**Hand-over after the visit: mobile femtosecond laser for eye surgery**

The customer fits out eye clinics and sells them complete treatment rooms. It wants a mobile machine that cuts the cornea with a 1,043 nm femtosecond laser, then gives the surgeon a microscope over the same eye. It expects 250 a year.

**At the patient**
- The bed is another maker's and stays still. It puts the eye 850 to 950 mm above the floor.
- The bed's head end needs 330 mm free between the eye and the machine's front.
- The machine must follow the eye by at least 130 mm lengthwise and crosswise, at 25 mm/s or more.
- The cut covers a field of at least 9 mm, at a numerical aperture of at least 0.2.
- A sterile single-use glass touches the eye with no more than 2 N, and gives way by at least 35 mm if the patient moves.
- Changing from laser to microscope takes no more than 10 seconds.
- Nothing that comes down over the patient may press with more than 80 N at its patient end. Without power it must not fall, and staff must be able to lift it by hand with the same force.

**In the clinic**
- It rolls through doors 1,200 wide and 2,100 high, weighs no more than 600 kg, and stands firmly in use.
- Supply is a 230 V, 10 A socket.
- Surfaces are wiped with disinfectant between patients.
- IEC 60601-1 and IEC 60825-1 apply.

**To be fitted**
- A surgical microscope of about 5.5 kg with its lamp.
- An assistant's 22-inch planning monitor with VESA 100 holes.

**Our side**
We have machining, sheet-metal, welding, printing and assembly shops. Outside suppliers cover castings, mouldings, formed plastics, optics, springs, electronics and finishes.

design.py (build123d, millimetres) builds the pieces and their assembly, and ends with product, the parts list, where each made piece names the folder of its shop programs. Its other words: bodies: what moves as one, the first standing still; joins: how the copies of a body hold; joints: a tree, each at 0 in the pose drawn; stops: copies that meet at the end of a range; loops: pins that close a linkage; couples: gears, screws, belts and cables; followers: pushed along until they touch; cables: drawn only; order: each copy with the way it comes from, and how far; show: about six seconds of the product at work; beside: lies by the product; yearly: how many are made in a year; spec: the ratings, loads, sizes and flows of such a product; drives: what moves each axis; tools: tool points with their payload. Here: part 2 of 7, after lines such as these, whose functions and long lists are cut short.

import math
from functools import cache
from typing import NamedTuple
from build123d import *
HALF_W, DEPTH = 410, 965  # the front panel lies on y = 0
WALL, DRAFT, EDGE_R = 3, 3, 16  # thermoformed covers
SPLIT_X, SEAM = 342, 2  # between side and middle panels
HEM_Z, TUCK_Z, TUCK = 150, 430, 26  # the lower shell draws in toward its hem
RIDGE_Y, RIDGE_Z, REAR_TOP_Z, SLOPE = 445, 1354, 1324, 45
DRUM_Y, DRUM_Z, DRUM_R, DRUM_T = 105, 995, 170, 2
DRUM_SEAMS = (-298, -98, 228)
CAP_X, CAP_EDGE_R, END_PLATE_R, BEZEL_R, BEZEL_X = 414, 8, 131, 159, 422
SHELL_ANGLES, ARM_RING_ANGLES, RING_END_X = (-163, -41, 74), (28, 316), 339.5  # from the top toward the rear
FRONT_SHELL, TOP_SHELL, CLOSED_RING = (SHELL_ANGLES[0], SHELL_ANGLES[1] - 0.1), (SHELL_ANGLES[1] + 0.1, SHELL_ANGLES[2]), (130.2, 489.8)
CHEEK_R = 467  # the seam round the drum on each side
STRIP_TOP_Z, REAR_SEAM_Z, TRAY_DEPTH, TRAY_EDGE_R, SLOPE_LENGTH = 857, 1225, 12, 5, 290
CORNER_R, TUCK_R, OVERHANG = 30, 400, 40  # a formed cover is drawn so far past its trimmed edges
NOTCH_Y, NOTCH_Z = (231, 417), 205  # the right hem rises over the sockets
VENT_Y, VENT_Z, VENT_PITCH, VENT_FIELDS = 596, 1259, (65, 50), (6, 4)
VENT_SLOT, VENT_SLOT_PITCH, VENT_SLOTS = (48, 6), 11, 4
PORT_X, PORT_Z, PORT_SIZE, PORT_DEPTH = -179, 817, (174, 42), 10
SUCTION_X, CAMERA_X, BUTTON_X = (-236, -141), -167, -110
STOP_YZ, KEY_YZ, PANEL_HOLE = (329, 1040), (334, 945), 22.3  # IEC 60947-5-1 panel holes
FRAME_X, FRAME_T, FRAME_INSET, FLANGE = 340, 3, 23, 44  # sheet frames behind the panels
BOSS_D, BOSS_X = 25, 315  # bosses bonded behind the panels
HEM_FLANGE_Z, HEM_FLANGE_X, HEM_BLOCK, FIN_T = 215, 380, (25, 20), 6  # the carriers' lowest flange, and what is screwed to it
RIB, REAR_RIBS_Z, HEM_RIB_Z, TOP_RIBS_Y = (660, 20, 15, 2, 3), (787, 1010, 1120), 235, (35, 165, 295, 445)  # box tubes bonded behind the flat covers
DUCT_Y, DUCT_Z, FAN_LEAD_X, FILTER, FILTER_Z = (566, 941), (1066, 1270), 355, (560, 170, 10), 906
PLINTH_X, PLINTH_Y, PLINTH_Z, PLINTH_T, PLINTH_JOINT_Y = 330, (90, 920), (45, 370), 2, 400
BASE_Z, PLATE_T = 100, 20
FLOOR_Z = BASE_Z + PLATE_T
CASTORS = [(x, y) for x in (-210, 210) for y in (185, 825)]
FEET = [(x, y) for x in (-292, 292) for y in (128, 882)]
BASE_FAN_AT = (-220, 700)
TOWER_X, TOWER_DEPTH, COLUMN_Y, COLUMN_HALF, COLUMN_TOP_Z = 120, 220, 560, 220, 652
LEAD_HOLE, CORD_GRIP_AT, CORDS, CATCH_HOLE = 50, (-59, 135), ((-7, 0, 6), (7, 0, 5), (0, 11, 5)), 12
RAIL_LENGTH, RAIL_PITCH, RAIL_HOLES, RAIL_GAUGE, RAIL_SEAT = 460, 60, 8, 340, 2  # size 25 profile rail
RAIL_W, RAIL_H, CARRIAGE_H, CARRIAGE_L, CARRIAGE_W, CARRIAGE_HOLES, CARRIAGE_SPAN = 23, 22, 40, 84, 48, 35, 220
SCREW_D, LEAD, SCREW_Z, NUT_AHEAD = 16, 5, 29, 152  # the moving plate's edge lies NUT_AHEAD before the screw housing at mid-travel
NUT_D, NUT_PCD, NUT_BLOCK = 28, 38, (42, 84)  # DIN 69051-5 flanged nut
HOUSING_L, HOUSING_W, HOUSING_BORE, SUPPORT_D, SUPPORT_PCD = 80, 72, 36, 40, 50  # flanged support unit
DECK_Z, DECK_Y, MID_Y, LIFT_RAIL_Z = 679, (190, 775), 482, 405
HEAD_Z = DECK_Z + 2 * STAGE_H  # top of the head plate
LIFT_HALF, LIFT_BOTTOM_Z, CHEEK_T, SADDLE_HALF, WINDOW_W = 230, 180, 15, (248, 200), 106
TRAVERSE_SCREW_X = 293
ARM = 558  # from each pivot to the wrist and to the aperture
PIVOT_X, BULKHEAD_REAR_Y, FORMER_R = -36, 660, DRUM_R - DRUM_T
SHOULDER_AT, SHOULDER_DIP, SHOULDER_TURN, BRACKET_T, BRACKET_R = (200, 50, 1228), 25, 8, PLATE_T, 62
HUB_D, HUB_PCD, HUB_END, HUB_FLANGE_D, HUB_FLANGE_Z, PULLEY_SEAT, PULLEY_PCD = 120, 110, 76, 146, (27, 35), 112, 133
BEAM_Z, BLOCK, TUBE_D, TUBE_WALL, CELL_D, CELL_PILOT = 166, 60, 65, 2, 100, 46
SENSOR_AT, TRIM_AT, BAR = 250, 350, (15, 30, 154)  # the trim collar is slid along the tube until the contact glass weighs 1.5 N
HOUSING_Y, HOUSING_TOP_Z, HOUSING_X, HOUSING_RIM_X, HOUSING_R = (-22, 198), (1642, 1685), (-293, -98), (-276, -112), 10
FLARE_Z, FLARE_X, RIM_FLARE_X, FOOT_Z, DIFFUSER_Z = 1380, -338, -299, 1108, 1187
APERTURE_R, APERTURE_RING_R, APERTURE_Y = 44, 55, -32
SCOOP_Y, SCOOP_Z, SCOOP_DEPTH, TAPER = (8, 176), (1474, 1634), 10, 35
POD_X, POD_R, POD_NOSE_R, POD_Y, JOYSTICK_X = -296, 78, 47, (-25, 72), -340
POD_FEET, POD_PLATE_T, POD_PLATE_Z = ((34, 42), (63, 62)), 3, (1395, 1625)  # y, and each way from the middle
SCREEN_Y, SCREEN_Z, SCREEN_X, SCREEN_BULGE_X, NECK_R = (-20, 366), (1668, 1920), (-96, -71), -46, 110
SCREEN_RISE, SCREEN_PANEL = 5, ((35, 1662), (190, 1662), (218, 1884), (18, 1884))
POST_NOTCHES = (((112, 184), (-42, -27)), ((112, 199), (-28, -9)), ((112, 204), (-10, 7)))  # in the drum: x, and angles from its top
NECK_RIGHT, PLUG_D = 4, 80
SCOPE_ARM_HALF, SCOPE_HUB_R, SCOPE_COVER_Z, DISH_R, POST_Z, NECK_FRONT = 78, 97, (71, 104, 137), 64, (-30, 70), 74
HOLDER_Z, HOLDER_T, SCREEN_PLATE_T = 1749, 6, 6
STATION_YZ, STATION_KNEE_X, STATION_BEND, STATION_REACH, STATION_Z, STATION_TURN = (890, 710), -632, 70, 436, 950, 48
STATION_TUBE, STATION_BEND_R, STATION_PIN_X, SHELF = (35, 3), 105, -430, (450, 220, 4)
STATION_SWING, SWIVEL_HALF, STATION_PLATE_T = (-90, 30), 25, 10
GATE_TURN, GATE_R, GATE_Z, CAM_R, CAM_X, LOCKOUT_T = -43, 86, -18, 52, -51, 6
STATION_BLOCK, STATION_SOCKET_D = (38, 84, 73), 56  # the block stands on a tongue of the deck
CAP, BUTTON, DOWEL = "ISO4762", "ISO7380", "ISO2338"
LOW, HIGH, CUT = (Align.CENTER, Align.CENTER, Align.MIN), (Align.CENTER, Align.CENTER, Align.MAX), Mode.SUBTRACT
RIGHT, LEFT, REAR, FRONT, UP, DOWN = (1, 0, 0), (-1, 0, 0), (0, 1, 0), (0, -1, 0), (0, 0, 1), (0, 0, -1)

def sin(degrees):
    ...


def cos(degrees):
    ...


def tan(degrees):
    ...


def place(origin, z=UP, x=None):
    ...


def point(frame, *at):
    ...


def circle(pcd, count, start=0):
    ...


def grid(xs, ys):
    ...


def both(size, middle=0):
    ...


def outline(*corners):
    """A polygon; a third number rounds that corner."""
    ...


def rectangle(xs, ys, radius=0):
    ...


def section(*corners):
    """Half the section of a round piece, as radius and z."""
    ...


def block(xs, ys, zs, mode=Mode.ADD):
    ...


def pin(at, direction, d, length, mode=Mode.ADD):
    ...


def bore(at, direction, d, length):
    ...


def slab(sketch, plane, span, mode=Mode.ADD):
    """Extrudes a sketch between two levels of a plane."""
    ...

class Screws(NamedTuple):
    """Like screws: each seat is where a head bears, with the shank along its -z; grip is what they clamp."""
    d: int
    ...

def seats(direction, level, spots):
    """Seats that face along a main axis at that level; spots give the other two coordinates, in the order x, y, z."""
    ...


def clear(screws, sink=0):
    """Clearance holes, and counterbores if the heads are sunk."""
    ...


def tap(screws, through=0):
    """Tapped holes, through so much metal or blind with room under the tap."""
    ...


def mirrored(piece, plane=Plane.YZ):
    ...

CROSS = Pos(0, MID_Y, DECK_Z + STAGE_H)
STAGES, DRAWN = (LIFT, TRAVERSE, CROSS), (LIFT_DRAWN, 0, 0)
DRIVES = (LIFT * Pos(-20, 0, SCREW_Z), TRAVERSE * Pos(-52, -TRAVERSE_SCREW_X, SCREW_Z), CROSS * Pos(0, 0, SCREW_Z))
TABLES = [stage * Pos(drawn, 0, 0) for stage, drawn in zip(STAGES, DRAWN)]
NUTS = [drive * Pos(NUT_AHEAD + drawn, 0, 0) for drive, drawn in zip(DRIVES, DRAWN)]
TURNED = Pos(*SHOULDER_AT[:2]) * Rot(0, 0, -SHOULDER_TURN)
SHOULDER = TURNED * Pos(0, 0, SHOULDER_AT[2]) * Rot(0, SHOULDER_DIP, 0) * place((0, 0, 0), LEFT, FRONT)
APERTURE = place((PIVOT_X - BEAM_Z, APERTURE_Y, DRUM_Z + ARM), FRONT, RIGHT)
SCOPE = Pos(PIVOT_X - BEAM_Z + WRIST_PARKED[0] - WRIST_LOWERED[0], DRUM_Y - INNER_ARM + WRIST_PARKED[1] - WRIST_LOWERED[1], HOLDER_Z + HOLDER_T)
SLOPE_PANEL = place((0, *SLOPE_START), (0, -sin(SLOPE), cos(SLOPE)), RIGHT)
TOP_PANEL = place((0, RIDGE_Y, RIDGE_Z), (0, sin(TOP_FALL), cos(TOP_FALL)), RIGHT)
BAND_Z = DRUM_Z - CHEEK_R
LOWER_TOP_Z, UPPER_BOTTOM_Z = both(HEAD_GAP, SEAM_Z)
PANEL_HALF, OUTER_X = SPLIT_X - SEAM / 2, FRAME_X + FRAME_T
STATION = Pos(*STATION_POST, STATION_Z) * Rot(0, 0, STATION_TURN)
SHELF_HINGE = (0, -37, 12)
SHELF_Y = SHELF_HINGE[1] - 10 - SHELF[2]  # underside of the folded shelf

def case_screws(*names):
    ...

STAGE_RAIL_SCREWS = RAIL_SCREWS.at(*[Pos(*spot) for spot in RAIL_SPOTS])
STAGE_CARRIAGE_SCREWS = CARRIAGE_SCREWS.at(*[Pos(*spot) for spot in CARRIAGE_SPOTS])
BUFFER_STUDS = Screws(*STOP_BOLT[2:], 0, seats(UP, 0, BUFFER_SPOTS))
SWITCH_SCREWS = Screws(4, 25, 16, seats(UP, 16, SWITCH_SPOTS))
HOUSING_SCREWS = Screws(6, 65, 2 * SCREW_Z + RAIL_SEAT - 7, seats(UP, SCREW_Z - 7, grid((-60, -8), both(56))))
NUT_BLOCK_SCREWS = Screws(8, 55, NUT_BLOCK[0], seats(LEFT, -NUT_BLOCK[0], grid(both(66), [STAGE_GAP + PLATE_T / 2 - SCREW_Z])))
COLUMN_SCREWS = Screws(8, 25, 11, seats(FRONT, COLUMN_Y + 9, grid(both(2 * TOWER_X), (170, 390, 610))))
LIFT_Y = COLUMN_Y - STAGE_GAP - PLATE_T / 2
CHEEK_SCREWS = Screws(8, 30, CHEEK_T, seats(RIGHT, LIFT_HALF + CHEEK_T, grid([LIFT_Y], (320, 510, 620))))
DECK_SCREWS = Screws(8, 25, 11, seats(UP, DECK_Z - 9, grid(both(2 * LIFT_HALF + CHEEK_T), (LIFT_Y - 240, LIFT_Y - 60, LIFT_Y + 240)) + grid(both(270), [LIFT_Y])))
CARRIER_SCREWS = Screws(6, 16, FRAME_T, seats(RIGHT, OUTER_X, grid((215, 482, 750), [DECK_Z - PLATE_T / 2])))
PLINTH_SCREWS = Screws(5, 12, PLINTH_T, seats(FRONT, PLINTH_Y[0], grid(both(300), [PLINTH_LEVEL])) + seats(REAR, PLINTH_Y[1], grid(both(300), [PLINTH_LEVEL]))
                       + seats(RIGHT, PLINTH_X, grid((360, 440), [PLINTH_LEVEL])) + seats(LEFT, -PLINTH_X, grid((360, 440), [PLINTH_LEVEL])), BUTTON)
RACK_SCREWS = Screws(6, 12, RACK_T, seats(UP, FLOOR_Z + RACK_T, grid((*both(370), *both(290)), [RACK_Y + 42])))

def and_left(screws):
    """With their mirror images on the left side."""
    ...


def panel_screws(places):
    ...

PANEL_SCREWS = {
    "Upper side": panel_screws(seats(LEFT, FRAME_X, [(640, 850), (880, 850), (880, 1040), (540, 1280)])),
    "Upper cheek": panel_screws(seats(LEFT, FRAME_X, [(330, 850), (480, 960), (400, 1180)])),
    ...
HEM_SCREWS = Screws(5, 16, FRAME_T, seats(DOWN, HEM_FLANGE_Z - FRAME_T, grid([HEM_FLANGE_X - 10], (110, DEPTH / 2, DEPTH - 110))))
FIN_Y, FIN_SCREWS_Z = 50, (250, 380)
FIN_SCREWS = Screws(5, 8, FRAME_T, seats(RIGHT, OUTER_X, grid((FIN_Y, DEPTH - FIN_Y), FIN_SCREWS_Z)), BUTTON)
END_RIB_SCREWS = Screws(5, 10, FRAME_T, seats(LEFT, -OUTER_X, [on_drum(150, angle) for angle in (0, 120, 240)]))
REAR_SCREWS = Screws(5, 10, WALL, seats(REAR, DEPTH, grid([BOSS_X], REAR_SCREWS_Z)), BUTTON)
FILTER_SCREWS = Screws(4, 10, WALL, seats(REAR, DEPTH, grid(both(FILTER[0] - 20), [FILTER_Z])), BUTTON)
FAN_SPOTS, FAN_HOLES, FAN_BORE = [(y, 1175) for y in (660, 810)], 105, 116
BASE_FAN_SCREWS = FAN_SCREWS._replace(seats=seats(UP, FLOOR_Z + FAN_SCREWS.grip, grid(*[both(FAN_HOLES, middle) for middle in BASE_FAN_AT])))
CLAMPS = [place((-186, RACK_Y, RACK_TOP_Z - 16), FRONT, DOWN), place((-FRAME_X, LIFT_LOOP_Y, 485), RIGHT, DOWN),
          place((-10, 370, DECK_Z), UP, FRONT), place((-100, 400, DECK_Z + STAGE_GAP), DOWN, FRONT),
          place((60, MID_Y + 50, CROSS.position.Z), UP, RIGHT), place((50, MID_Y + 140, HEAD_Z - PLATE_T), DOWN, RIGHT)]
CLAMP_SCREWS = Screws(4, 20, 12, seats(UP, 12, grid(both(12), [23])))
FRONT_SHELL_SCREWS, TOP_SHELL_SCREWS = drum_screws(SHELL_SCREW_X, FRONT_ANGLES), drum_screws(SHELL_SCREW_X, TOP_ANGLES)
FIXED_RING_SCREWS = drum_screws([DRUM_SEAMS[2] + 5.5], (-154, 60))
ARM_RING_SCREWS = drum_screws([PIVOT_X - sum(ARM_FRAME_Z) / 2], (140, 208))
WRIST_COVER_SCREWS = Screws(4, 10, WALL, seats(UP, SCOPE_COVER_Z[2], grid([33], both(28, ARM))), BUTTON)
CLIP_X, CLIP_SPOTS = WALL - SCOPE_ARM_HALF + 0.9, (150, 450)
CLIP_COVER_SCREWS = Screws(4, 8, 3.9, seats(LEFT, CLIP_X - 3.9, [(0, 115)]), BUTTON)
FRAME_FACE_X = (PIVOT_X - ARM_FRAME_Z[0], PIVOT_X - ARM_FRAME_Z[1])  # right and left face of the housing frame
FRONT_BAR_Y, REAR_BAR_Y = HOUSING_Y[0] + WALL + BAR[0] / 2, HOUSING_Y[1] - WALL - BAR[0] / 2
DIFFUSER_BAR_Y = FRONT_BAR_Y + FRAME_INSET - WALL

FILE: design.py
BARS = [Pos(FRAME_FACE_X[1], y, z) for y, z in ((FRONT_BAR_Y, DIFFUSER_Z), (FRONT_BAR_Y, DRUM_Z + SENSOR_AT), (REAR_BAR_Y, 1240), (REAR_BAR_Y, 1610), (REAR_BAR_Y, 1410))]
DIFFUSER_BARS = [Pos(FRAME_FACE_X[1], DIFFUSER_BAR_Y, z) for z in (1300, 1460)]
BAR_SCREWS = Screws(5, 20, 10, seats(RIGHT, 10, grid([0], both(16))), BUTTON)
BAR_MIDDLE = PIVOT_X - BEAM_Z - FRAME_FACE_X[1]
BAR_HOLES, BAR_END_HOLE = both(80, BAR_MIDDLE), 12 - BAR[2]  # the pair lies clear of the beam tube
BACK_COVER_SCREWS = Screws(4, 12, WALL, seats(REAR, BAR[0] / 2 + WALL, grid(BAR_HOLES, [0])), BUTTON)
ACTUATOR_SCREWS = Screws(4, 12, 4, seats(REAR, BAR[0] / 2 + 4, grid(BAR_HOLES, [0])))
BARRIER = BARS[4] * place((BAR_MIDDLE, -BAR[0] / 2, 0), FRONT, RIGHT)
BARRIER_SCREWS = Screws(4, 8, 3, seats(UP, 3, grid([x - BAR_MIDDLE for x in BAR_HOLES], [0])), BUTTON)
DIFFUSER_SCREWS = Screws(5, 25, BAR[0], seats(REAR, BAR[0] / 2, grid(BAR_HOLES, [0])))
POD_PLATE_SCREWS = Screws(4, 12, POD_PLATE_T, [bar * place((BAR_END_HOLE, side * (BAR[0] / 2 + POD_PLATE_T), 0), (0, side, 0))
                                               for bar, side in ((DIFFUSER_BARS[1], 1), (BARS[3], -1), (BARS[4], -1))])
RIGHT_SHELL_SCREWS = Screws(5, 16, 10, seats(LEFT, FRAME_FACE_X[1], [(30, 1215), (30, 1350), (30, 1615), (178, 1320)]), BUTTON)
SCOOP_X = HOUSING_X[0] + SCOOP_DEPTH
POD_SCREWS = Screws(4, 12, WALL + POD_PLATE_T, seats(RIGHT, SCOOP_X + WALL + POD_PLATE_T, [(y, z) for y, half in POD_FEET for z in both(2 * half, DRUM_Z + ARM)]))

SCREEN_PLATE_X = (SCREEN_X[1] - WALL - SCREEN_PLATE_T, SCREEN_X[1] - WALL)
SCREEN_MID = (sum(SCREEN_Y) / 2, sum(SCREEN_Z) / 2)
DISPLAY_SCREWS = Screws(4, 16, WALL + SCREEN_PLATE_T, seats(RIGHT, SCREEN_X[1], grid(both(340, SCREEN_MID[0]), both(206, SCREEN_MID[1]))), BUTTON)
NECK_SCREWS = Screws(4, 8, WALL + 0.1, seats(RIGHT, SCREEN_BULGE_X + 0.1, [(DRUM_Y + 15, DRUM_Z + ARM - 38)]), BUTTON)
NECK_STUD = Screws(4, 6, 0, seats(RIGHT, SCREEN_PLATE_X[1], [(DRUM_Y + 15, DRUM_Z + ARM - 38)]))

SOCKET = place((-OUTER_X, *STATION_YZ), LEFT, REAR)
SOCKET_SCREWS = Screws(6, 20, 8 + FRAME_T, seats(UP, 8, circle(70, 4, 45)))
STATION_BLOCK_SCREWS = Screws(8, 30, PLATE_T, seats(DOWN, DECK_Z - PLATE_T, grid([26 - FRAME_X], both(56, STATION_YZ[0]))))
SWIVEL_GRIPS = [place((0, STATION_TUBE[0] / 2 + 8, z), REAR) for z in (-34, -50)]  # its set screws
SWIVEL_SCREWS = Screws(6, 35, 16 + STATION_PLATE_T, seats(FRONT, -16, grid(both(30), [32])))
MONITOR_VESA = Screws(4, 16, STATION_PLATE_T, seats(REAR, STATION_PLATE_T, grid(both(100), both(100, 405))))  # VESA 100
SHELF_SCREWS = Screws(4, 10, SHELF[2], seats(FRONT, SHELF_Y, grid(both(80), [42])), BUTTON)
GATE = STATION * Rot(0, 0, GATE_TURN)
GATE_SCREWS = Screws(5, 12, LOCKOUT_T, seats(DOWN, GATE_Z - LOCKOUT_T, circle(60, 3, 180)))
CAM_SCREWS = Screws(4, 12, LOCKOUT_T, seats(LEFT, CAM_X - LOCKOUT_T, grid([SHELF_HINGE[1]], (26, 50))), BUTTON)

LAMP = SCOPE * Pos(72, 0, -HOLDER_T)
RANGER = SCOPE * place((-48, 0, -HOLDER_T), DOWN)
KEYBOARD_SCREWS = Screws(4, 10, SHELF[2], seats(FRONT, SHELF_Y, grid(both(240), [150])), BUTTON)
TUBE_SCREW = Screws(8, 50, 41.5, seats(UP, STATION_YZ[1] + 24, [(STATION_PIN_X, STATION_YZ[0])]))


# ================================================================ cabinet covers, right side first
SIDE_PLANE = Plane.YZ.offset(OUTER_X)
HEM_END_Z = HEM_Z - OVERHANG
HEM_TUCK = TUCK * (TUCK_Z - HEM_END_Z) / (TUCK_Z - HEM_Z)


def drafted(profile, plane, depth, inset=0, skirt=0):
    """A body that rises from a plane with draft; inset gives the room inside a cover, skirt carries it on below the plane."""
    grow = skirt * tan(DRAFT) - inset
    shape = offset(profile, grow, kind=Kind.INTERSECTION, mode=Mode.PRIVATE) if grow else profile
    return extrude(plane.offset(-skirt) * shape, depth + skirt - inset, dir=plane.z_dir, taper=DRAFT, mode=Mode.PRIVATE)


def tray(profile, plane, depth, edge_r, inset=0, skirt=0):
    with BuildPart() as body:
        add(drafted(profile, plane, depth, inset, skirt))
        fillet(body.faces().sort_by(Axis(plane.origin, plane.z_dir))[-1].edges(), edge_r - inset)
    return body.part


def hollow(body):
    """The wall between a cover's outer body and the room inside it."""
    with BuildPart() as shell:
        add(body())
        add(body(WALL, 1), mode=CUT)
    return shell.part


@cache
def upper_body(inset=0, skirt=0):
    bottom = UPPER_BOTTOM_Z - OVERHANG
    profile = outline((0, bottom, CORNER_R), (DEPTH, bottom, CORNER_R), (DEPTH, REAR_TOP_Z, CORNER_R), (RIDGE_Y, RIDGE_Z, CORNER_R), (0, RIDGE_Z - RIDGE_Y, CORNER_R))
    return tray(profile, SIDE_PLANE, HALF_W - OUTER_X, EDGE_R, inset, skirt)


@cache
def lower_body(inset=0, skirt=0):
    top, face_x = LOWER_TOP_Z + OVERHANG, HALF_W - inset
    profile = outline((0, top, CORNER_R), (0, TUCK_Z, TUCK_R), (HEM_TUCK, HEM_END_Z, CORNER_R),
                      (DEPTH - HEM_TUCK, HEM_END_Z, CORNER_R), (DEPTH, TUCK_Z, TUCK_R), (DEPTH, top, CORNER_R))
    crown = outline((0, top + 10), (0, 2 * HEM_END_Z - TUCK_Z), (face_x - 2 * HEM_TUCK, 2 * HEM_END_Z - TUCK_Z), (face_x, TUCK_Z, TUCK_R - inset), (face_x, top + 10))
    with BuildPart() as body:
        add(drafted(profile, SIDE_PLANE, HALF_W - OUTER_X + 5, inset, skirt))
        slab(crown, Plane.XZ, (-DEPTH - 10, 10), Mode.INTERSECT)
        face = [f for f in body.faces() if f.normal_at().X > 0.9]
        fillet([e for f in face for e in f.edges() if sum(e in other.edges() for other in face) == 1], EDGE_R - inset)
    return body.part


def cheek_field(grow):
    """What the grey cheek covers of a side."""
    with BuildSketch() as field:
        with Locations((DRUM_Y, DRUM_Z)):
            Circle(CHEEK_R + grow)
        add(rectangle((-OVERHANG, DRUM_Y), (BAND_Z - grow, DRUM_Z)))
    return field.sketch


def side_panel(body, zs, cheek):
    with BuildPart() as panel:
        add(hollow(body))
        block((0, HALF_W + 10), (-10, DEPTH + 10), zs, Mode.INTERSECT)
        slab(cheek_field(-SEAM / 2 if cheek else SEAM / 2), Plane.YZ, (0, HALF_W + 10), Mode.INTERSECT if cheek else CUT)
    return panel.part


@cache
def make_upper_cheek_right():
    with BuildPart() as cheek:
        add(side_panel(upper_body, (UPPER_BOTTOM_Z, RIDGE_Z), True))
        bore((0, DRUM_Y, DRUM_Z), RIGHT, 2 * DRUM_R + SEAM, BEZEL_X)
    return cheek.part


def make_upper_cheek_left():
    with BuildPart() as cheek:
        add(mirrored(make_upper_cheek_right()))
        for spot in (STOP_YZ, KEY_YZ):
            bore((-OUTER_X, *spot), LEFT, PANEL_HOLE, HALF_W)
    return cheek.part


def vent_slots(y, z, columns, rows):
    return [(y + VENT_PITCH[0] * i, z - VENT_PITCH[1] * j - VENT_SLOT_PITCH * k) for i in range(columns) for j in range(rows) for k in range(VENT_SLOTS)]


def make_upper_side_right():
    with BuildPart() as side:
        add(side_panel(upper_body, (UPPER_BOTTOM_Z, RIDGE_Z), False))
        with BuildSketch(Plane.YZ.offset(HALF_W)):
            with Locations(*vent_slots(VENT_Y, VENT_Z, *VENT_FIELDS)):
                SlotOverall(*VENT_SLOT)
        extrude(amount=-2 * WALL, mode=CUT)
    return side.part


def make_upper_side_left():
    return mirrored(side_panel(upper_body, (UPPER_BOTTOM_Z, RIDGE_Z), False))


@cache
def make_lower_cheek_right():
    return side_panel(lower_body, (HEM_Z, LOWER_TOP_Z), True)


def make_lower_cheek_left():
    return mirrored(make_lower_cheek_right())


def make_lower_side_right():
    with BuildPart() as side:
        add(side_panel(lower_body, (HEM_Z, LOWER_TOP_Z), False))
        rise = outline((NOTCH_Y[0], HEM_Z), (NOTCH_Y[0], HEM_Z - 10), (DEPTH + 10, HEM_Z - 10), (DEPTH + 10, NOTCH_Z), (NOTCH_Y[1], NOTCH_Z, 100))
        slab(rise, Plane.YZ, (0, HALF_W), CUT)
    return side.part


def make_lower_side_left():
    with BuildPart() as side:
        add(mirrored(side_panel(lower_body, (HEM_Z, LOWER_TOP_Z), False)))
        bore((-OUTER_X, *STATION_YZ), LEFT, STATION_SOCKET_D + 4, HALF_W)
    return side.part


def folded(corners, t, radius):
    """The section of a sheet that is bent along a line; its wall lies right of that line."""
    with BuildSketch() as wall:
        with BuildLine():
            FilletPolyline(*[corner[:2] for corner in corners], radius=radius)
            offset(amount=t, side=Side.RIGHT)
        make_face()
    return wall.sketch


def bent_strip(*corners):
    """A cover across the cabinet, bent hot along a line of y and z."""
    with BuildPart() as strip:
        slab(folded(corners, WALL, corners[1][2]), Plane.YZ, both(2 * PANEL_HALF))
    return strip.part


def make_apron():
    return bent_strip((TUCK, HEM_Z), (0, TUCK_Z, TUCK_R), (0, BAND_Z - SEAM / 2))


def make_lower_rear():
    with BuildPart() as panel:
        add(bent_strip((DEPTH, LOWER_TOP_Z), (DEPTH, TUCK_Z, TUCK_R), (DEPTH - TUCK, HEM_Z)))
        with BuildSketch(Plane.XZ.offset(-DEPTH)):
            with Locations(*vent_slots(-3.5 * VENT_PITCH[0], 620, 8, 2)):  # the base's air inlet
                SlotOverall(*VENT_SLOT)
        extrude(amount=WALL, mode=CUT)
        clear(and_left(REAR_SCREWS.only(0, 2)))
    return panel.part


def make_top():
    start = point(SLOPE_PANEL, 0, SLOPE_LENGTH + SEAM, 0)[1:]
    with BuildPart() as top:
        add(bent_strip(start, (RIDGE_Y, RIDGE_Z, CORNER_R), (DEPTH, REAR_TOP_Z, CORNER_R), (DEPTH, REAR_SEAM_Z + SEAM / 2)))
        clear(and_left(REAR_SCREWS.only(4, 5)))
    return top.part


def make_upper_rear():
    with BuildPart() as panel:
        with BuildSketch(Plane.XZ.offset(-DEPTH)):
            add(rectangle(both(2 * PANEL_HALF), (UPPER_BOTTOM_Z, REAR_SEAM_Z - SEAM / 2)))
            with Locations(*vent_slots(-3.5 * VENT_PITCH[0], UPPER_BOTTOM_Z + 200, 8, 3)):  # air inlet
                SlotOverall(*VENT_SLOT, mode=CUT)
        extrude(amount=WALL)
        clear(and_left(REAR_SCREWS.only(2, 4)))
        clear(FILTER_SCREWS)
    return panel.part


# ---------------------------------------------------------------- what is bonded behind the covers
TUCK_ANGLE = math.degrees(math.atan2(TUCK, TUCK_Z - HEM_Z))
REAR_SIDE = Pos(0, DEPTH, 0) * Rot(0, 0, 180)  # turns what belongs to the apron round to the lower rear cover


def tucked(z):
    """How far the inside of the lower shell stands in at that height."""
    return (TUCK_Z - z) * tan(TUCK_ANGLE) + WALL / cos(TUCK_ANGLE)


def make_rib():
    length, wide, high, wall, r = RIB
    with BuildPart() as rib:
        slab(rectangle(both(wide), both(high), r), Plane.YZ, both(length))
        slab(rectangle(both(wide - 2 * wall), both(high - 2 * wall), r - wall), Plane.YZ, both(length), CUT)
    return rib.part


HEM_RIB = Pos(0, tucked(HEM_RIB_Z), HEM_RIB_Z) * Rot(TUCK_ANGLE, 0, 0) * Pos(0, RIB[2] / 2, 0) * Rot(90, 0, 0)
# The port strip's rib and those of the upper rear cover bear on the head's plate and frames when they are pushed. The top's stand on edge, from side frame to side frame.
RIBS = [HEM_RIB, REAR_SIDE * HEM_RIB, Pos(0, WALL + RIB[1] / 2, HEAD_Z - PLATE_T + RIB[2] / 2), *[Pos(0, DEPTH - WALL - RIB[1] / 2, z) for z in REAR_RIBS_Z],
        *[TOP_PANEL * Pos(0, y, -WALL - RIB[1] / 2) * Rot(90, 0, 0) for y in TOP_RIBS_Y]]


def make_fin():
    low, high = HEM_Z + 10, FIN_SCREWS_Z[1] + 25
    with BuildPart() as fin:
        slab(outline((tucked(low), low), (tucked(low) + 12, low), (FIN_Y + 12, FIN_SCREWS_Z[0] - 15, 10), (FIN_Y + 12, high, 10), (tucked(high), high)), Plane.YZ, (FRAME_X - FIN_T, FRAME_X))
        tap(FIN_SCREWS.only(0, 2), through=FIN_T)
    return fin.part


def make_hem_block():
    """Lies on the carrier's flange; its screw comes up along z."""
    reach, (wide, high) = HALF_W - HEM_SCREWS.seats[0].position.X, HEM_BLOCK
    with BuildPart() as hem_block:
        slab(outline((-12, 0), (reach - tucked(HEM_FLANGE_Z), 0), (reach - tucked(HEM_FLANGE_Z + high), high), (-12, high)), Plane.XZ, both(wide))
        tap(panel_screws(seats(DOWN, -FRAME_T, [(0, 0)])), through=high)
    return hem_block.part


def make_fan_duct():
    """Stands round the fans, so that all their air leaves by the vent."""
    with BuildPart() as duct:
        with BuildSketch(Plane.YZ.offset(OUTER_X + 1)):
            add(rectangle(DUCT_Y, DUCT_Z, 3 * WALL))
            add(rectangle((DUCT_Y[0] + WALL, DUCT_Y[1] - WALL), (DUCT_Z[0] + WALL, DUCT_Z[1] - WALL), 2 * WALL), mode=CUT)
            add(rectangle(both(SEAM, sum(DUCT_Y) / 2), both(4 * WALL, DUCT_Z[1])), mode=CUT)
        extrude(amount=HALF_W - WALL - OUTER_X - 1)
        bore((FAN_LEAD_X, FAN_SPOTS[0][0], DUCT_Z[0]), UP, 8, WALL)
    return duct.part


def band_body(inset=0, skirt=0):
    return tray(rectangle(both(2 * PANEL_HALF), (BAND_Z + SEAM / 2, LOWER_TOP_Z), 6), Plane.XZ.offset(-TRAY_DEPTH), TRAY_DEPTH, TRAY_EDGE_R, inset, skirt)


def make_band():
    return hollow(band_body)


def slope_body(inset=0, skirt=0):
    return tray(rectangle(both(2 * PANEL_HALF), (0, SLOPE_LENGTH), 6), Plane.XY.offset(-TRAY_DEPTH), TRAY_DEPTH, TRAY_EDGE_R, inset, skirt)


def make_slope():
    return hollow(slope_body)


def make_port_strip():
    with BuildPart() as strip:
        with BuildSketch(Plane.XZ):
            add(rectangle(both(2 * PANEL_HALF), (UPPER_BOTTOM_Z, STRIP_TOP_Z)))
            with Locations((PORT_X, PORT_Z)):
                RectangleRounded(*PORT_SIZE, 15, mode=CUT)
        extrude(amount=-WALL)
    return strip.part


def make_port_panel():
    """The recess that holds the two suction ports, the side camera and a button; its z points to the front."""
    with BuildPart() as panel:
        with BuildSketch(Plane.XY.offset(-WALL)):
            RectangleRounded(PORT_SIZE[0] + 10, PORT_SIZE[1] + 10, 20)
        extrude(amount=-PORT_DEPTH)
        with BuildSketch(Plane.XY.offset(-WALL)):
            RectangleRounded(*PORT_SIZE, 15)
        extrude(amount=WALL - PORT_DEPTH, mode=CUT)
        with Locations(*[(x - PORT_X, 0) for x in (*SUCTION_X, CAMERA_X, BUTTON_X)]):
            Hole(6.25, 2 * PORT_DEPTH)
    return panel.part


def boss(length, d=BOSS_D):
    """Bonded to a cover with its far end; the screw comes from z = 0."""
    with BuildPart() as part:
        Cylinder(d / 2, length, align=LOW)
        tap(panel_screws(seats(DOWN, -FRAME_T, [(0, 0)])), through=length * (length < 15))
    return part.part


def make_panel_boss():
    return boss(FRAME_INSET - WALL)


def make_side_boss():
    return boss(HALF_W - WALL - OUTER_X)


def make_cap_boss():
    return boss(CAP_X - WALL - OUTER_X)


# ================================================================ drum: its z is the drum's axis, its y points up
DRUM = place((0, DRUM_Y, DRUM_Z), RIGHT, REAR)
DRUM_LEFT = place((0, DRUM_Y, DRUM_Z), LEFT, FRONT)
CAP_ROOT_X, CAP_HOLE_R = OUTER_X + 0.5, END_PLATE_R + 5


def sector(radii, angles, xs):
    """A part of a tube about the drum's axis."""
    start = Plane((0, DRUM_Y, DRUM_Z), x_dir=(0, sin(angles[0]), cos(angles[0])), z_dir=(0, cos(angles[0]), -sin(angles[0])))
    return revolve(start * rectangle(radii, (xs[0], xs[1])), Axis((0, DRUM_Y, DRUM_Z), LEFT), angles[1] - angles[0], mode=Mode.PRIVATE)


def drum_shell(xs, angles, screws=None, notches=()):
    with BuildPart() as shell:
        add(sector((FORMER_R + 0.02, DRUM_R + 0.02), angles, xs))
        for notch_xs, notch_angles in notches:
            add(sector((FORMER_R - 1, DRUM_R + 1), notch_angles, notch_xs), mode=CUT)
        if screws:
            clear(screws)
    return shell.part


MIDDLE_XS = (DRUM_SEAMS[1] + SEAM / 2, DRUM_SEAMS[2] - SEAM / 2)


def make_drum_front():
    return drum_shell(MIDDLE_XS, FRONT_SHELL, FRONT_SHELL_SCREWS)


def make_drum_top():
    """Notched for the microscope arm's post."""
    return drum_shell(MIDDLE_XS, TOP_SHELL, TOP_SHELL_SCREWS, POST_NOTCHES)


def make_drum_right():
    return drum_shell((DRUM_SEAMS[2] + SEAM / 2, RING_END_X), SHELL_ANGLES[::2], FIXED_RING_SCREWS)


def make_drum_collar():
    """Turns with the laser arm, which stands in its gap."""
    return drum_shell((DRUM_SEAMS[0] + SEAM / 2, DRUM_SEAMS[1] - SEAM / 2), ARM_RING_ANGLES, ARM_RING_SCREWS)


def make_drum_left():
    return drum_shell((-RING_END_X, DRUM_SEAMS[0] - SEAM / 2), CLOSED_RING)


def make_end_rib():
    with BuildPart() as rib:
        with BuildSketch(Plane.YZ.offset(-FRAME_X)):
            with Locations((DRUM_Y, DRUM_Z)):
                Circle(FORMER_R)
                Circle(FORMER_R - 38, mode=CUT)
            with Locations(*[(seat.position.Y, seat.position.Z) for seat in PANEL_SCREWS["Drum cap"].seats]):
                Circle(6, mode=CUT)
        extrude(amount=8)
        tap(END_RIB_SCREWS, through=8)
    return rib.part


def cap_body(inset=0, skirt=0):
    with BuildSketch() as disc:
        Circle(DRUM_R)
    return tray(disc.sketch, Plane.XY.offset(CAP_ROOT_X), CAP_X - CAP_ROOT_X, CAP_EDGE_R, inset, skirt)


def make_drum_cap_right():
    return hollow(cap_body)


def make_drum_cap_left():
    with BuildPart() as cap:
        add(hollow(cap_body))
        bore((0, 0, CAP_ROOT_X), UP, 2 * CAP_HOLE_R, CAP_X)
    return cap.part


def make_bezel():
    bore_r, spigot_r, back = END_PLATE_R + 1, CAP_HOLE_R - 0.2, CAP_X - WALL + 0.5
    with BuildPart() as bezel:
        revolve(section((bore_r, back), (spigot_r, back), (spigot_r, CAP_X), (BEZEL_R, CAP_X), (BEZEL_R, CAP_X + 2), (bore_r + 7, BEZEL_X), (bore_r, BEZEL_X)), Axis.Z)
    return bezel.part


def make_end_plate():
    """A lid with a finger notch at its front; the frame behind it is closed."""
    with BuildPart() as plate:
        with BuildSketch(Plane.XY.offset(CAP_X - WALL)):
            Circle(END_PLATE_R)
            add(rectangle((END_PLATE_R - 19, END_PLATE_R + 20), both(120), 12), mode=CUT)
        extrude(amount=10)
    return plate.part


# ================================================================ laser arm covers
WRIST_Z, SCREEN_LEAD_Z = DRUM_Z + ARM, DRUM_Z + ARM + 62
HOUSING_CORNER_R, HOUSING_BOTTOM_Z, TOP_SEAM_Y = 25, FOOT_Z - OVERHANG, 160
POD_LEAD_Y, SMALL_LEAD_HOLE = 50, 12  # for the leads of joystick and docking camera, and of the display
HOUSING_FRONT_TOP, HOUSING_REAR_TOP = (HOUSING_Y[0], HOUSING_TOP_Z[0], HOUSING_CORNER_R), (HOUSING_Y[1], HOUSING_TOP_Z[1], HOUSING_CORNER_R)
HOUSING_RISE = (HOUSING_TOP_Z[1] - HOUSING_TOP_Z[0]) / (HOUSING_Y[1] - HOUSING_Y[0])


def housing_profile():
    return outline((HOUSING_Y[0], HOUSING_BOTTOM_Z, 15), (HOUSING_Y[1], HOUSING_BOTTOM_Z, 15), HOUSING_REAR_TOP, HOUSING_FRONT_TOP)


def flared(top_x, foot_x, inset=0):
    """All that lies right of a line which runs down at top_x and curves out to foot_x."""
    bulge = top_x - foot_x
    radius = ((FLARE_Z - FOOT_Z) ** 2 + bulge ** 2) / (2 * bulge)
    with BuildSketch() as side:
        add(rectangle((-2 * HALF_W, 0), (DRUM_Z, SCREEN_Z[1])))
        with Locations((top_x - radius, FLARE_Z)):
            Circle(radius + inset, mode=CUT)
        add(rectangle((-2 * HALF_W, top_x + inset), (FLARE_Z, SCREEN_Z[1])), mode=CUT)
    return extrude(Plane.XZ * side.sketch, 2 * DRUM_R, both=True, mode=Mode.PRIVATE)


def off_the_drum():
    bore((0, DRUM_Y, DRUM_Z), LEFT, 2 * DRUM_R + SEAM, HALF_W)
    block((-HALF_W, 0), both(4 * DRUM_R), (DRUM_Z, FOOT_Z), CUT)


@cache
def left_shell_body(inset=0, skirt=0):
    with BuildPart() as body:
        add(mirrored(drafted(housing_profile(), Plane.YZ.offset(-HOUSING_RIM_X[0]), 90, inset, skirt)))
        add(flared(HOUSING_X[0], FLARE_X, inset), mode=Mode.INTERSECT)
        face = [f for f in body.faces() if f.normal_at().X < -0.9]
        fillet([e for f in face for e in f.edges() if sum(e in other.edges() for other in face) == 1], HOUSING_R - inset)
        grow = inset * tan(45 - TAPER / 2)
        scoop = rectangle((SCOOP_Y[0] - grow, SCOOP_Y[1] + grow), (SCOOP_Z[0] - grow, SCOOP_Z[1] + grow), 24 + grow)
        extrude(Plane.YZ.offset(HOUSING_X[0] + inset) * scoop, SCOOP_DEPTH, taper=TAPER, mode=CUT)
        levels = [[f for f in body.faces().filter_by(Plane.YZ) if abs(f.center().X - x - inset) < 0.01][0] for x in (HOUSING_X[0], SCOOP_X)]
        lip, foot = levels[0].inner_wires()[0].edges(), levels[1].edges()
        fillet(lip, 8 - inset)
        fillet([body.edges().sort_by_distance(edge.position_at(0.5))[0] for edge in foot], 4 + inset)
    return body.part


def make_housing_left():
    with BuildPart() as shell:
        add(hollow(left_shell_body))
        add(flared(HOUSING_RIM_X[0], RIM_FLARE_X), mode=CUT)
        off_the_drum()
        clear(POD_SCREWS)
        bore((HOUSING_X[0], POD_LEAD_Y, WRIST_Z), RIGHT, SMALL_LEAD_HOLE, 2 * SCOOP_DEPTH)
    return shell.part


def right_shell_body(inset=0, skirt=0):
    return tray(housing_profile(), Plane.YZ.offset(HOUSING_RIM_X[1]), HOUSING_X[1] - HOUSING_RIM_X[1], HOUSING_R, inset, skirt)


def make_housing_right():
    with BuildPart() as shell:
        add(hollow(right_shell_body))
        off_the_drum()
        bore((HOUSING_RIM_X[1], DRUM_Y, WRIST_Z), RIGHT, 74, 20)
    return shell.part


def between_shells(*corners):
    """A sheet that runs from rim to rim along a line of y and z."""
    with BuildPart() as strip:
        if len(corners) > 2:
            add(bent_strip(*corners))
        else:
            block(both(2 * PANEL_HALF), (corners[0][0], corners[0][0] + WALL), (corners[0][1], corners[1][1]))
        add(flared(HOUSING_RIM_X[0], RIM_FLARE_X, SEAM / 4), mode=Mode.INTERSECT)
        block((HOUSING_RIM_X[1] - SEAM / 4, HALF_W), both(4 * DRUM_R), (DRUM_Z, SCREEN_Z[1]), CUT)
    return strip.part


def on_housing_top(y):
    return y, HOUSING_TOP_Z[0] + HOUSING_RISE * (y - HOUSING_Y[0])

def make_diffuser():
    with BuildPart() as diffuser:
        add(between_shells((HOUSING_Y[0], DIFFUSER_Z + SEAM / 4), HOUSING_FRONT_TOP, on_housing_top(TOP_SEAM_Y)))
        bore(APERTURE.position, REAR, 2 * APERTURE_R + 8.4, 20)
    return diffuser.part


def foot_z(y):
    return DRUM_Z + math.ceil(math.sqrt((DRUM_R + SEAM / 2) ** 2 - (y - DRUM_Y) ** 2))


def make_housing_back():
    with BuildPart() as cover:
        add(between_shells(on_housing_top(TOP_SEAM_Y + SEAM / 2), HOUSING_REAR_TOP, (HOUSING_Y[1], foot_z(HOUSING_Y[1] - WALL))))
        clear(BACK_COVER_SCREWS.at(*BARS[2:]))
    return cover.part


def make_housing_foot():
    return between_shells((HOUSING_Y[0], foot_z(HOUSING_Y[0] + WALL)), (HOUSING_Y[0], DIFFUSER_Z - SEAM / 4))


def make_aperture_ring():
    face = APERTURE_Y - HOUSING_Y[0]
    with BuildPart() as collar:
        revolve(section((APERTURE_R, face - 6), (APERTURE_R + 4, face - 6), (APERTURE_R + 4, face), (APERTURE_RING_R, face),
                        (APERTURE_RING_R - 4, 0, 2), (APERTURE_R, 0, 2)), Axis.Z)
    return collar.part


def make_shell_boss():
    return boss(HOUSING_X[1] - WALL - FRAME_FACE_X[0], 16)


def make_pod_plate():
    """Bonded inside the left shell. It takes the pod's load to three tie bars"""
    front, rear, outside = DIFFUSER_BAR_Y + BAR[0] / 2, REAR_BAR_Y - BAR[0] / 2, SCOOP_X + WALL
    tabs_x = FRAME_FACE_X[1] + BAR_END_HOLE + 8
    with BuildPart() as plate:
        slab(folded(((tabs_x, front), (outside, front), (outside, rear), (tabs_x, rear)), POD_PLATE_T, 2 * POD_PLATE_T), Plane.XY, POD_PLATE_Z)
        clear(POD_SCREWS)
        clear(POD_PLATE_SCREWS)
        bore((outside, POD_LEAD_Y, WRIST_Z), RIGHT, SMALL_LEAD_HOLE, POD_PLATE_T)
    return plate.part


POD = place((POD_X, 0, WRIST_Z), REAR, LEFT)  # its z runs to the rear, its x away from the housing
POD_INSERTS, INSERT = [seat * Pos(0, 0, -POD_SCREWS.grip) for seat in POD_SCREWS.seats], (5, 8)
POD_FLAT = POD_X - HOUSING_X[0] + 0.3
POD_WINDOW = ((POD_FLAT + 4, -25, 5), (POD_FLAT + 40, 0, 8), (POD_FLAT + 4, 25, 5))
DOCKING_CAMERA = Pos(POD_FLAT + 17, 0, POD_Y[0] + 2)  # behind the window


def make_pod():
    """The hand rest at the laser head: it carries the joystick, and the docking camera behind a dark window."""
    y0, y1 = POD_Y
    with BuildPart() as pod:
        revolve(section((0, y0), (POD_NOSE_R, y0, 4), (POD_NOSE_R + 5, y1 - 42, 14), (POD_R, y1 - 24, 9), (POD_R, y1, 8), (0, y1)), Axis.Z)
        revolve(section((0, y0 + 5), (POD_NOSE_R - 4, y0 + 5), (POD_NOSE_R + 1, y1 - 35), (POD_R - 5, y1 - 19), (POD_R - 5, y1 - 4), (0, y1 - 4)), Axis.Z, mode=CUT)
        block((-POD_R, POD_FLAT), both(2 * POD_R), (y0, y1), CUT)
        for y, half in POD_FEET:
            for z in both(2 * half):
                slab(rectangle(both(14, z), both(14, y), 4), Plane.YZ, (POD_X - SCOOP_X, 10))
        with Locations(*[POD.inverse() * seat for seat in POD_INSERTS]):
            Cylinder(INSERT[0] / 2, INSERT[1] + 2, align=HIGH, mode=CUT)
        slab(outline(*POD_WINDOW), Plane.XY, (y0, y0 + 2), CUT)
        pin(DOCKING_CAMERA.position, UP, 24, 16)
        bore(DOCKING_CAMERA.position, UP, 18.3, 16)
        bore((POD_X - JOYSTICK_X, 0, y1), DOWN, PANEL_HOLE, 5)
        with BuildSketch(Rot(0, 0, 14) * place((POD_NOSE_R + 1, 0, 12), RIGHT, REAR)):  # the thumb's dimple
            Ellipse(10, 6)
        extrude(amount=5, mode=CUT)
    return pod.part


def make_pod_window():
    with BuildPart() as window:
        extrude(offset(outline(*POD_WINDOW), -0.3, mode=Mode.PRIVATE), 2, dir=UP)
    return window.part


def screen_body(inset=0, skirt=0):
    (front, rear), (low, top), chin = SCREEN_Y, SCREEN_Z, WRIST_Z - NECK_R
    profile = outline((front, top, 12), (front, low, 60), (DRUM_Y - NECK_R + 12, chin, NECK_R - 5), (DRUM_Y + NECK_R, chin, NECK_R - 5), (DRUM_Y + NECK_R, low, 10), (rear, low, 12), (rear, top, 12))
    with BuildPart() as body:
        add(tray(profile, Plane.YZ.offset(SCREEN_X[0]), SCREEN_X[1] - SCREEN_X[0], 6, inset, skirt))
        foot, top = NECK_R - 9 - inset * tan(45 - TAPER / 2), SCREEN_BULGE_X - SCREEN_X[1]
        bulge = section((0, -1), (foot, -1), (foot, 0), (foot - top * tan(TAPER), top, 12 - inset), (0, top))
        add(place((SCREEN_X[1] - inset, DRUM_Y, WRIST_Z), RIGHT) * revolve(bulge, Axis.Z, mode=Mode.PRIVATE))
        raised = outline(*[(*corner, 12) for corner in SCREEN_PANEL])
        raised = offset(raised, -inset * tan(45 - TAPER / 2), mode=Mode.PRIVATE) if inset else raised
        with BuildPart() as panel:
            extrude(Plane.YZ.offset(SCREEN_X[1] - inset) * raised, SCREEN_RISE, dir=RIGHT, taper=TAPER)
            fillet(panel.faces().sort_by(Axis.X)[-1].edges(), 6 - inset)
    return body.part


def make_screen_back():
    with BuildPart() as back:
        add(hollow(screen_body))
        clear(DISPLAY_SCREWS._replace(grip=WALL))
        clear(NECK_SCREWS)
    return back.part


# ================================================================ microscope arm covers, in the shoulder's frame
def scope_arm_profile():
    with BuildSketch() as profile:
        Circle(SCOPE_HUB_R)
        with Locations((0, ARM / 2)):
            SlotCenterToCenter(ARM, 2 * SCOPE_ARM_HALF, rotation=90)
        fillet([v for v in profile.vertices() if 0 < v.Y < SCOPE_HUB_R], 60)
    return profile.sketch


def scope_left_body(inset=0, skirt=0):
    with BuildPart() as body:
        add(tray(scope_arm_profile(), Plane.XY.offset(SCOPE_COVER_Z[1] + 0.5), SCOPE_COVER_Z[2] - SCOPE_COVER_Z[1] - 0.5, EDGE_R, inset, skirt))
        with Locations((0, 0, SCOPE_COVER_Z[2] - inset)):
            Cone(DISH_R - 8 + inset / 2, DISH_R + inset / 2, 4, align=HIGH, mode=CUT)
    return body.part


def make_scope_cover_left():
    with BuildPart() as cover:
        add(hollow(scope_left_body))
        bore((0, ARM, SCOPE_COVER_Z[1]), UP, 52, 40)
        clear(WRIST_COVER_SCREWS)
        clear(CLIP_COVER_SCREWS.at(*[Pos(0, y, 0) for y in CLIP_SPOTS]))
    return cover.part


def scope_right_body(inset=0, skirt=0):
    return mirrored(tray(scope_arm_profile(), Plane.XY.offset(0.5 - SCOPE_COVER_Z[1]), SCOPE_COVER_Z[1] - 0.5 - SCOPE_COVER_Z[0], EDGE_R, inset, skirt), Plane.XY)


def scope_right_half(ys):
    with BuildPart() as cover:
        add(hollow(scope_right_body))
        bore((0, 0, 0), UP, HUB_D + 4, SCOPE_COVER_Z[1])
        block(both(4 * SCOPE_HUB_R), ys, (0, SCOPE_COVER_Z[2]), Mode.INTERSECT)
    return cover.part


def make_scope_cover_right():
    return scope_right_half((SEAM / 4, 2 * ARM))


def make_hub_cover():
    return scope_right_half((-ARM, -SEAM / 4))


NECK_XS, MOULD_DRAFT, NECK_BLEND_R = (-SCOPE_ARM_HALF, NECK_FRONT), 1, WALL
DRUM_ROOM = SHOULDER.inverse() * DRUM * Cylinder(DRUM_R + SEAM / 2, 2 * HALF_W)


def shoulder_body(inset=0):
    """A cup round the pivot, blended into a neck whose right wall stands upright on the drum."""
    end, rim = POST_Z[0] + inset, POST_Z[1] + inset
    wall = Plane(SHOULDER.inverse() * TURNED * place((NECK_RIGHT - inset, 0, 0), LEFT))
    with BuildPart() as body:
        extrude(Plane.XY.offset(rim) * rectangle((NECK_XS[0] + inset, NECK_XS[1] - inset), (inset - 190, 0)), 200, dir=DOWN, taper=MOULD_DRAFT)
        split(bisect_by=wall)
        fillet(body.faces().filter_by(wall)[0].edges().sort_by(SortBy.LENGTH)[-2:], 12 - inset)
        revolve(section((0, end), (SCOPE_HUB_R - inset - (rim - end) * tan(MOULD_DRAFT), end, 10 - inset), (SCOPE_HUB_R - inset, rim), (0, rim)), Axis.Z)
        fillet([edge for edge in body.edges(Select.NEW) if edge.center().Z < rim - 1], NECK_BLEND_R + inset)
    return body.part


def make_shoulder_cover():
    with BuildPart() as cover:
        add(shoulder_body())
        add([shoulder_body(WALL), DRUM_ROOM], mode=CUT)
        bore((0, 0, POST_Z[0]), UP, PLUG_D, WALL + 1)
    return cover.part


def make_shoulder_apron():
    """Closes the neck under the arm."""
    inside = Plane.XY.offset(POST_Z[1] - WALL)
    with BuildPart() as apron:
        with BuildSketch(inside):
            add(rectangle((NECK_XS[0] + WALL + 0.15, NECK_XS[1] - WALL - 0.15), (-180, -40)))
            Circle(HUB_FLANGE_D / 2 + 8, mode=CUT)
            add(inside.to_local_coords(split(DRUM_ROOM, inside, Keep.BOTTOM, mode=Mode.PRIVATE).faces().filter_by(inside)[0]), mode=CUT)
        extrude(amount=WALL)
    return apron.part


def make_shoulder_boss():
    return boss(-POST_Z[0] - WALL - BRACKET_T, 16)


def make_shoulder_plug():
    r = PLUG_D / 2 - 0.1
    return turned((0, -1), (r + 2, -1), (r + 2.5, 0), (r, 0), (r, WALL), (r + 0.6, WALL + 0.2), (r - 0.6, WALL + 3), (r - 1.3, WALL + 3), (r - 1.3, 0.5), (0, 0.5))


# ================================================================ base and stages
def make_base_plate():
    with BuildPart() as plate:
        slab(rectangle(both(2 * (PLINTH_X - PLINTH_T)), (PLINTH_Y[0] + PLINTH_T, PLINTH_Y[1] - PLINTH_T), 10), Plane.XY, (BASE_Z, FLOOR_Z))
        tap(Screws(16, 20, 0, seats(DOWN, BASE_Z, CASTORS + FEET)), through=PLATE_T)
        tap(BASE_FAN_SCREWS)
        bore((*BASE_FAN_AT, BASE_Z), UP, FAN_BORE, PLATE_T)
        tap(case_screws("Isolating transformer", "Backup battery", "Planning computer"), through=PLATE_T)
        tap(RACK_SCREWS, through=PLATE_T)
        tap(case_screws("Earth bar", "Cord grip"))
        tap(PLINTH_SCREWS)
        bore((*CORD_GRIP_AT, BASE_Z), UP, 40, PLATE_T)  # the cables of the foot controls and the front socket come in from below
    return plate.part


def make_tower():
    front = COLUMN_Y + PLATE_T
    with BuildPart() as tower:
        slab(outline((front, FLOOR_Z), (front + TOWER_DEPTH, FLOOR_Z), (front + TOWER_DEPTH, FLOOR_Z + 40), (front + 50, COLUMN_TOP_Z - 12), (front, COLUMN_TOP_Z - 12)),
             Plane.YZ, both(PLATE_T))
        tap(COLUMN_SCREWS.only(3, 6).at(Pos(-TOWER_X, 0, 0)))
    return tower.part


def guide_side(k):
    """What a stage needs of the plate that it runs on."""
    for y in both(RAIL_GAUGE + 3):  # each rail is pushed against the inner wall of its seat
        slab(rectangle(both(RAIL_LENGTH + 14), both(RAIL_W + 3, y), 7), Plane(STAGES[k]), (-RAIL_SEAT, 0), CUT)
    slab(rectangle((-HOUSING_L - 0.1, 0.05), both(HOUSING_W + 15), 7), Plane(DRIVES[k]), (-SCREW_Z - RAIL_SEAT, -SCREW_Z), CUT)  # its walls take the screw's thrust
    tap(STAGE_RAIL_SCREWS.at(STAGES[k]), through=PLATE_T - RAIL_SEAT)
    tap(BUFFER_STUDS.at(STAGES[k]), through=PLATE_T)
    tap(SWITCH_SCREWS.at(STAGES[k]))
    tap(HOUSING_SCREWS.at(DRIVES[k]), through=PLATE_T - RAIL_SEAT)


def table_side(k):
    """What a stage needs of the plate that it moves."""
    clear(STAGE_CARRIAGE_SCREWS.at(TABLES[k]), sink=7)
    tap(NUT_BLOCK_SCREWS.at(NUTS[k]))


def make_column():
    with BuildPart() as column:
        slab(rectangle(both(2 * COLUMN_HALF), (FLOOR_Z + 10, COLUMN_TOP_Z + 2), 6), Plane.XZ, (-COLUMN_Y - PLATE_T, -COLUMN_Y))
        guide_side(0)
        clear(COLUMN_SCREWS, sink=9)
    return column.part


def make_lift_plate():
    with BuildPart() as plate:
        with BuildSketch(Plane.XZ.offset(-LIFT_Y)):
            add(rectangle(both(2 * LIFT_HALF), (LIFT_BOTTOM_Z, DECK_Z - PLATE_T)))
            add(rectangle(both(WINDOW_W), (0, NUTS[0].position.Z), 8), mode=CUT)
        extrude(amount=PLATE_T / 2, both=True)
        table_side(0)
        tap(and_left(CHEEK_SCREWS))
        tap(DECK_SCREWS.only(6, 8))
    return plate.part


def make_lift_cheek():
    top = DECK_Z - PLATE_T
    with BuildPart() as cheek:
        with BuildSketch(Plane.YZ.offset(LIFT_HALF)):
            add(outline((LIFT_Y - 260, top), (LIFT_Y - 260, top - 45, 20), (LIFT_Y - 30, 290, 20), (LIFT_Y + 30, 290, 20), (LIFT_Y + 260, top - 45, 20), (LIFT_Y + 260, top)))
            with Locations(*grid(both(210, LIFT_Y), [top - 95])):
                Circle(45, mode=CUT)
        extrude(amount=CHEEK_T)
        clear(CHEEK_SCREWS)
        tap(DECK_SCREWS.only(3, 6))
    return cheek.part


HEAD_HOLE = (-100, MID_Y + 95)  # where the harness rises through the head plate


def make_deck():
    with BuildPart() as deck:
        with BuildSketch(Plane.XY.offset(DECK_Z)):
            tongue_x, tongue_y = STATION_BLOCK[0] + 6 - FRAME_X, STATION_YZ[0] + STATION_BLOCK[1] / 2
            add(outline((-FRAME_X, DECK_Y[0], 6), (FRAME_X, DECK_Y[0], 6), (FRAME_X, DECK_Y[1], 6), (tongue_x, DECK_Y[1], 20), (tongue_x, tongue_y, 6), (-FRAME_X, tongue_y, 6)))
            for ys in ((DECK_Y[0] + 60, CLAMPS[2].position.Y - 25), (CLAMPS[2].position.Y + 25, DECK_Y[1] - 60)):
                add(rectangle(both(230), ys, 20), mode=CUT)
        extrude(amount=-PLATE_T)
        guide_side(1)
        clear(DECK_SCREWS, sink=9)
        clear(STATION_BLOCK_SCREWS)
        tap(and_left(CARRIER_SCREWS))
        tap(CLAMP_SCREWS.at(CLAMPS[2]))
    return deck.part


def make_saddle():
    (half, deep), nut_y = SADDLE_HALF, NUTS[1].position.Y
    tongue = TRAVERSE_SCREW_X + NUT_BLOCK[1] / 2
    with BuildPart() as saddle:
        with BuildSketch(Plane.XY.offset(CROSS.position.Z)):
            add(outline((-half, MID_Y - deep, 6), (half, MID_Y - deep, 6), (half, nut_y, 2.5), (tongue, nut_y), (tongue, MID_Y + deep, 6), (-half, MID_Y + deep, 6)))
            add(rectangle((-90, 40), (MID_Y + 47, MID_Y + 100), 8), mode=CUT)  # the harness rises here
        extrude(amount=-PLATE_T)
        table_side(1)
        guide_side(2)
        tap(CLAMP_SCREWS.at(*CLAMPS[3:5]))
    return saddle.part
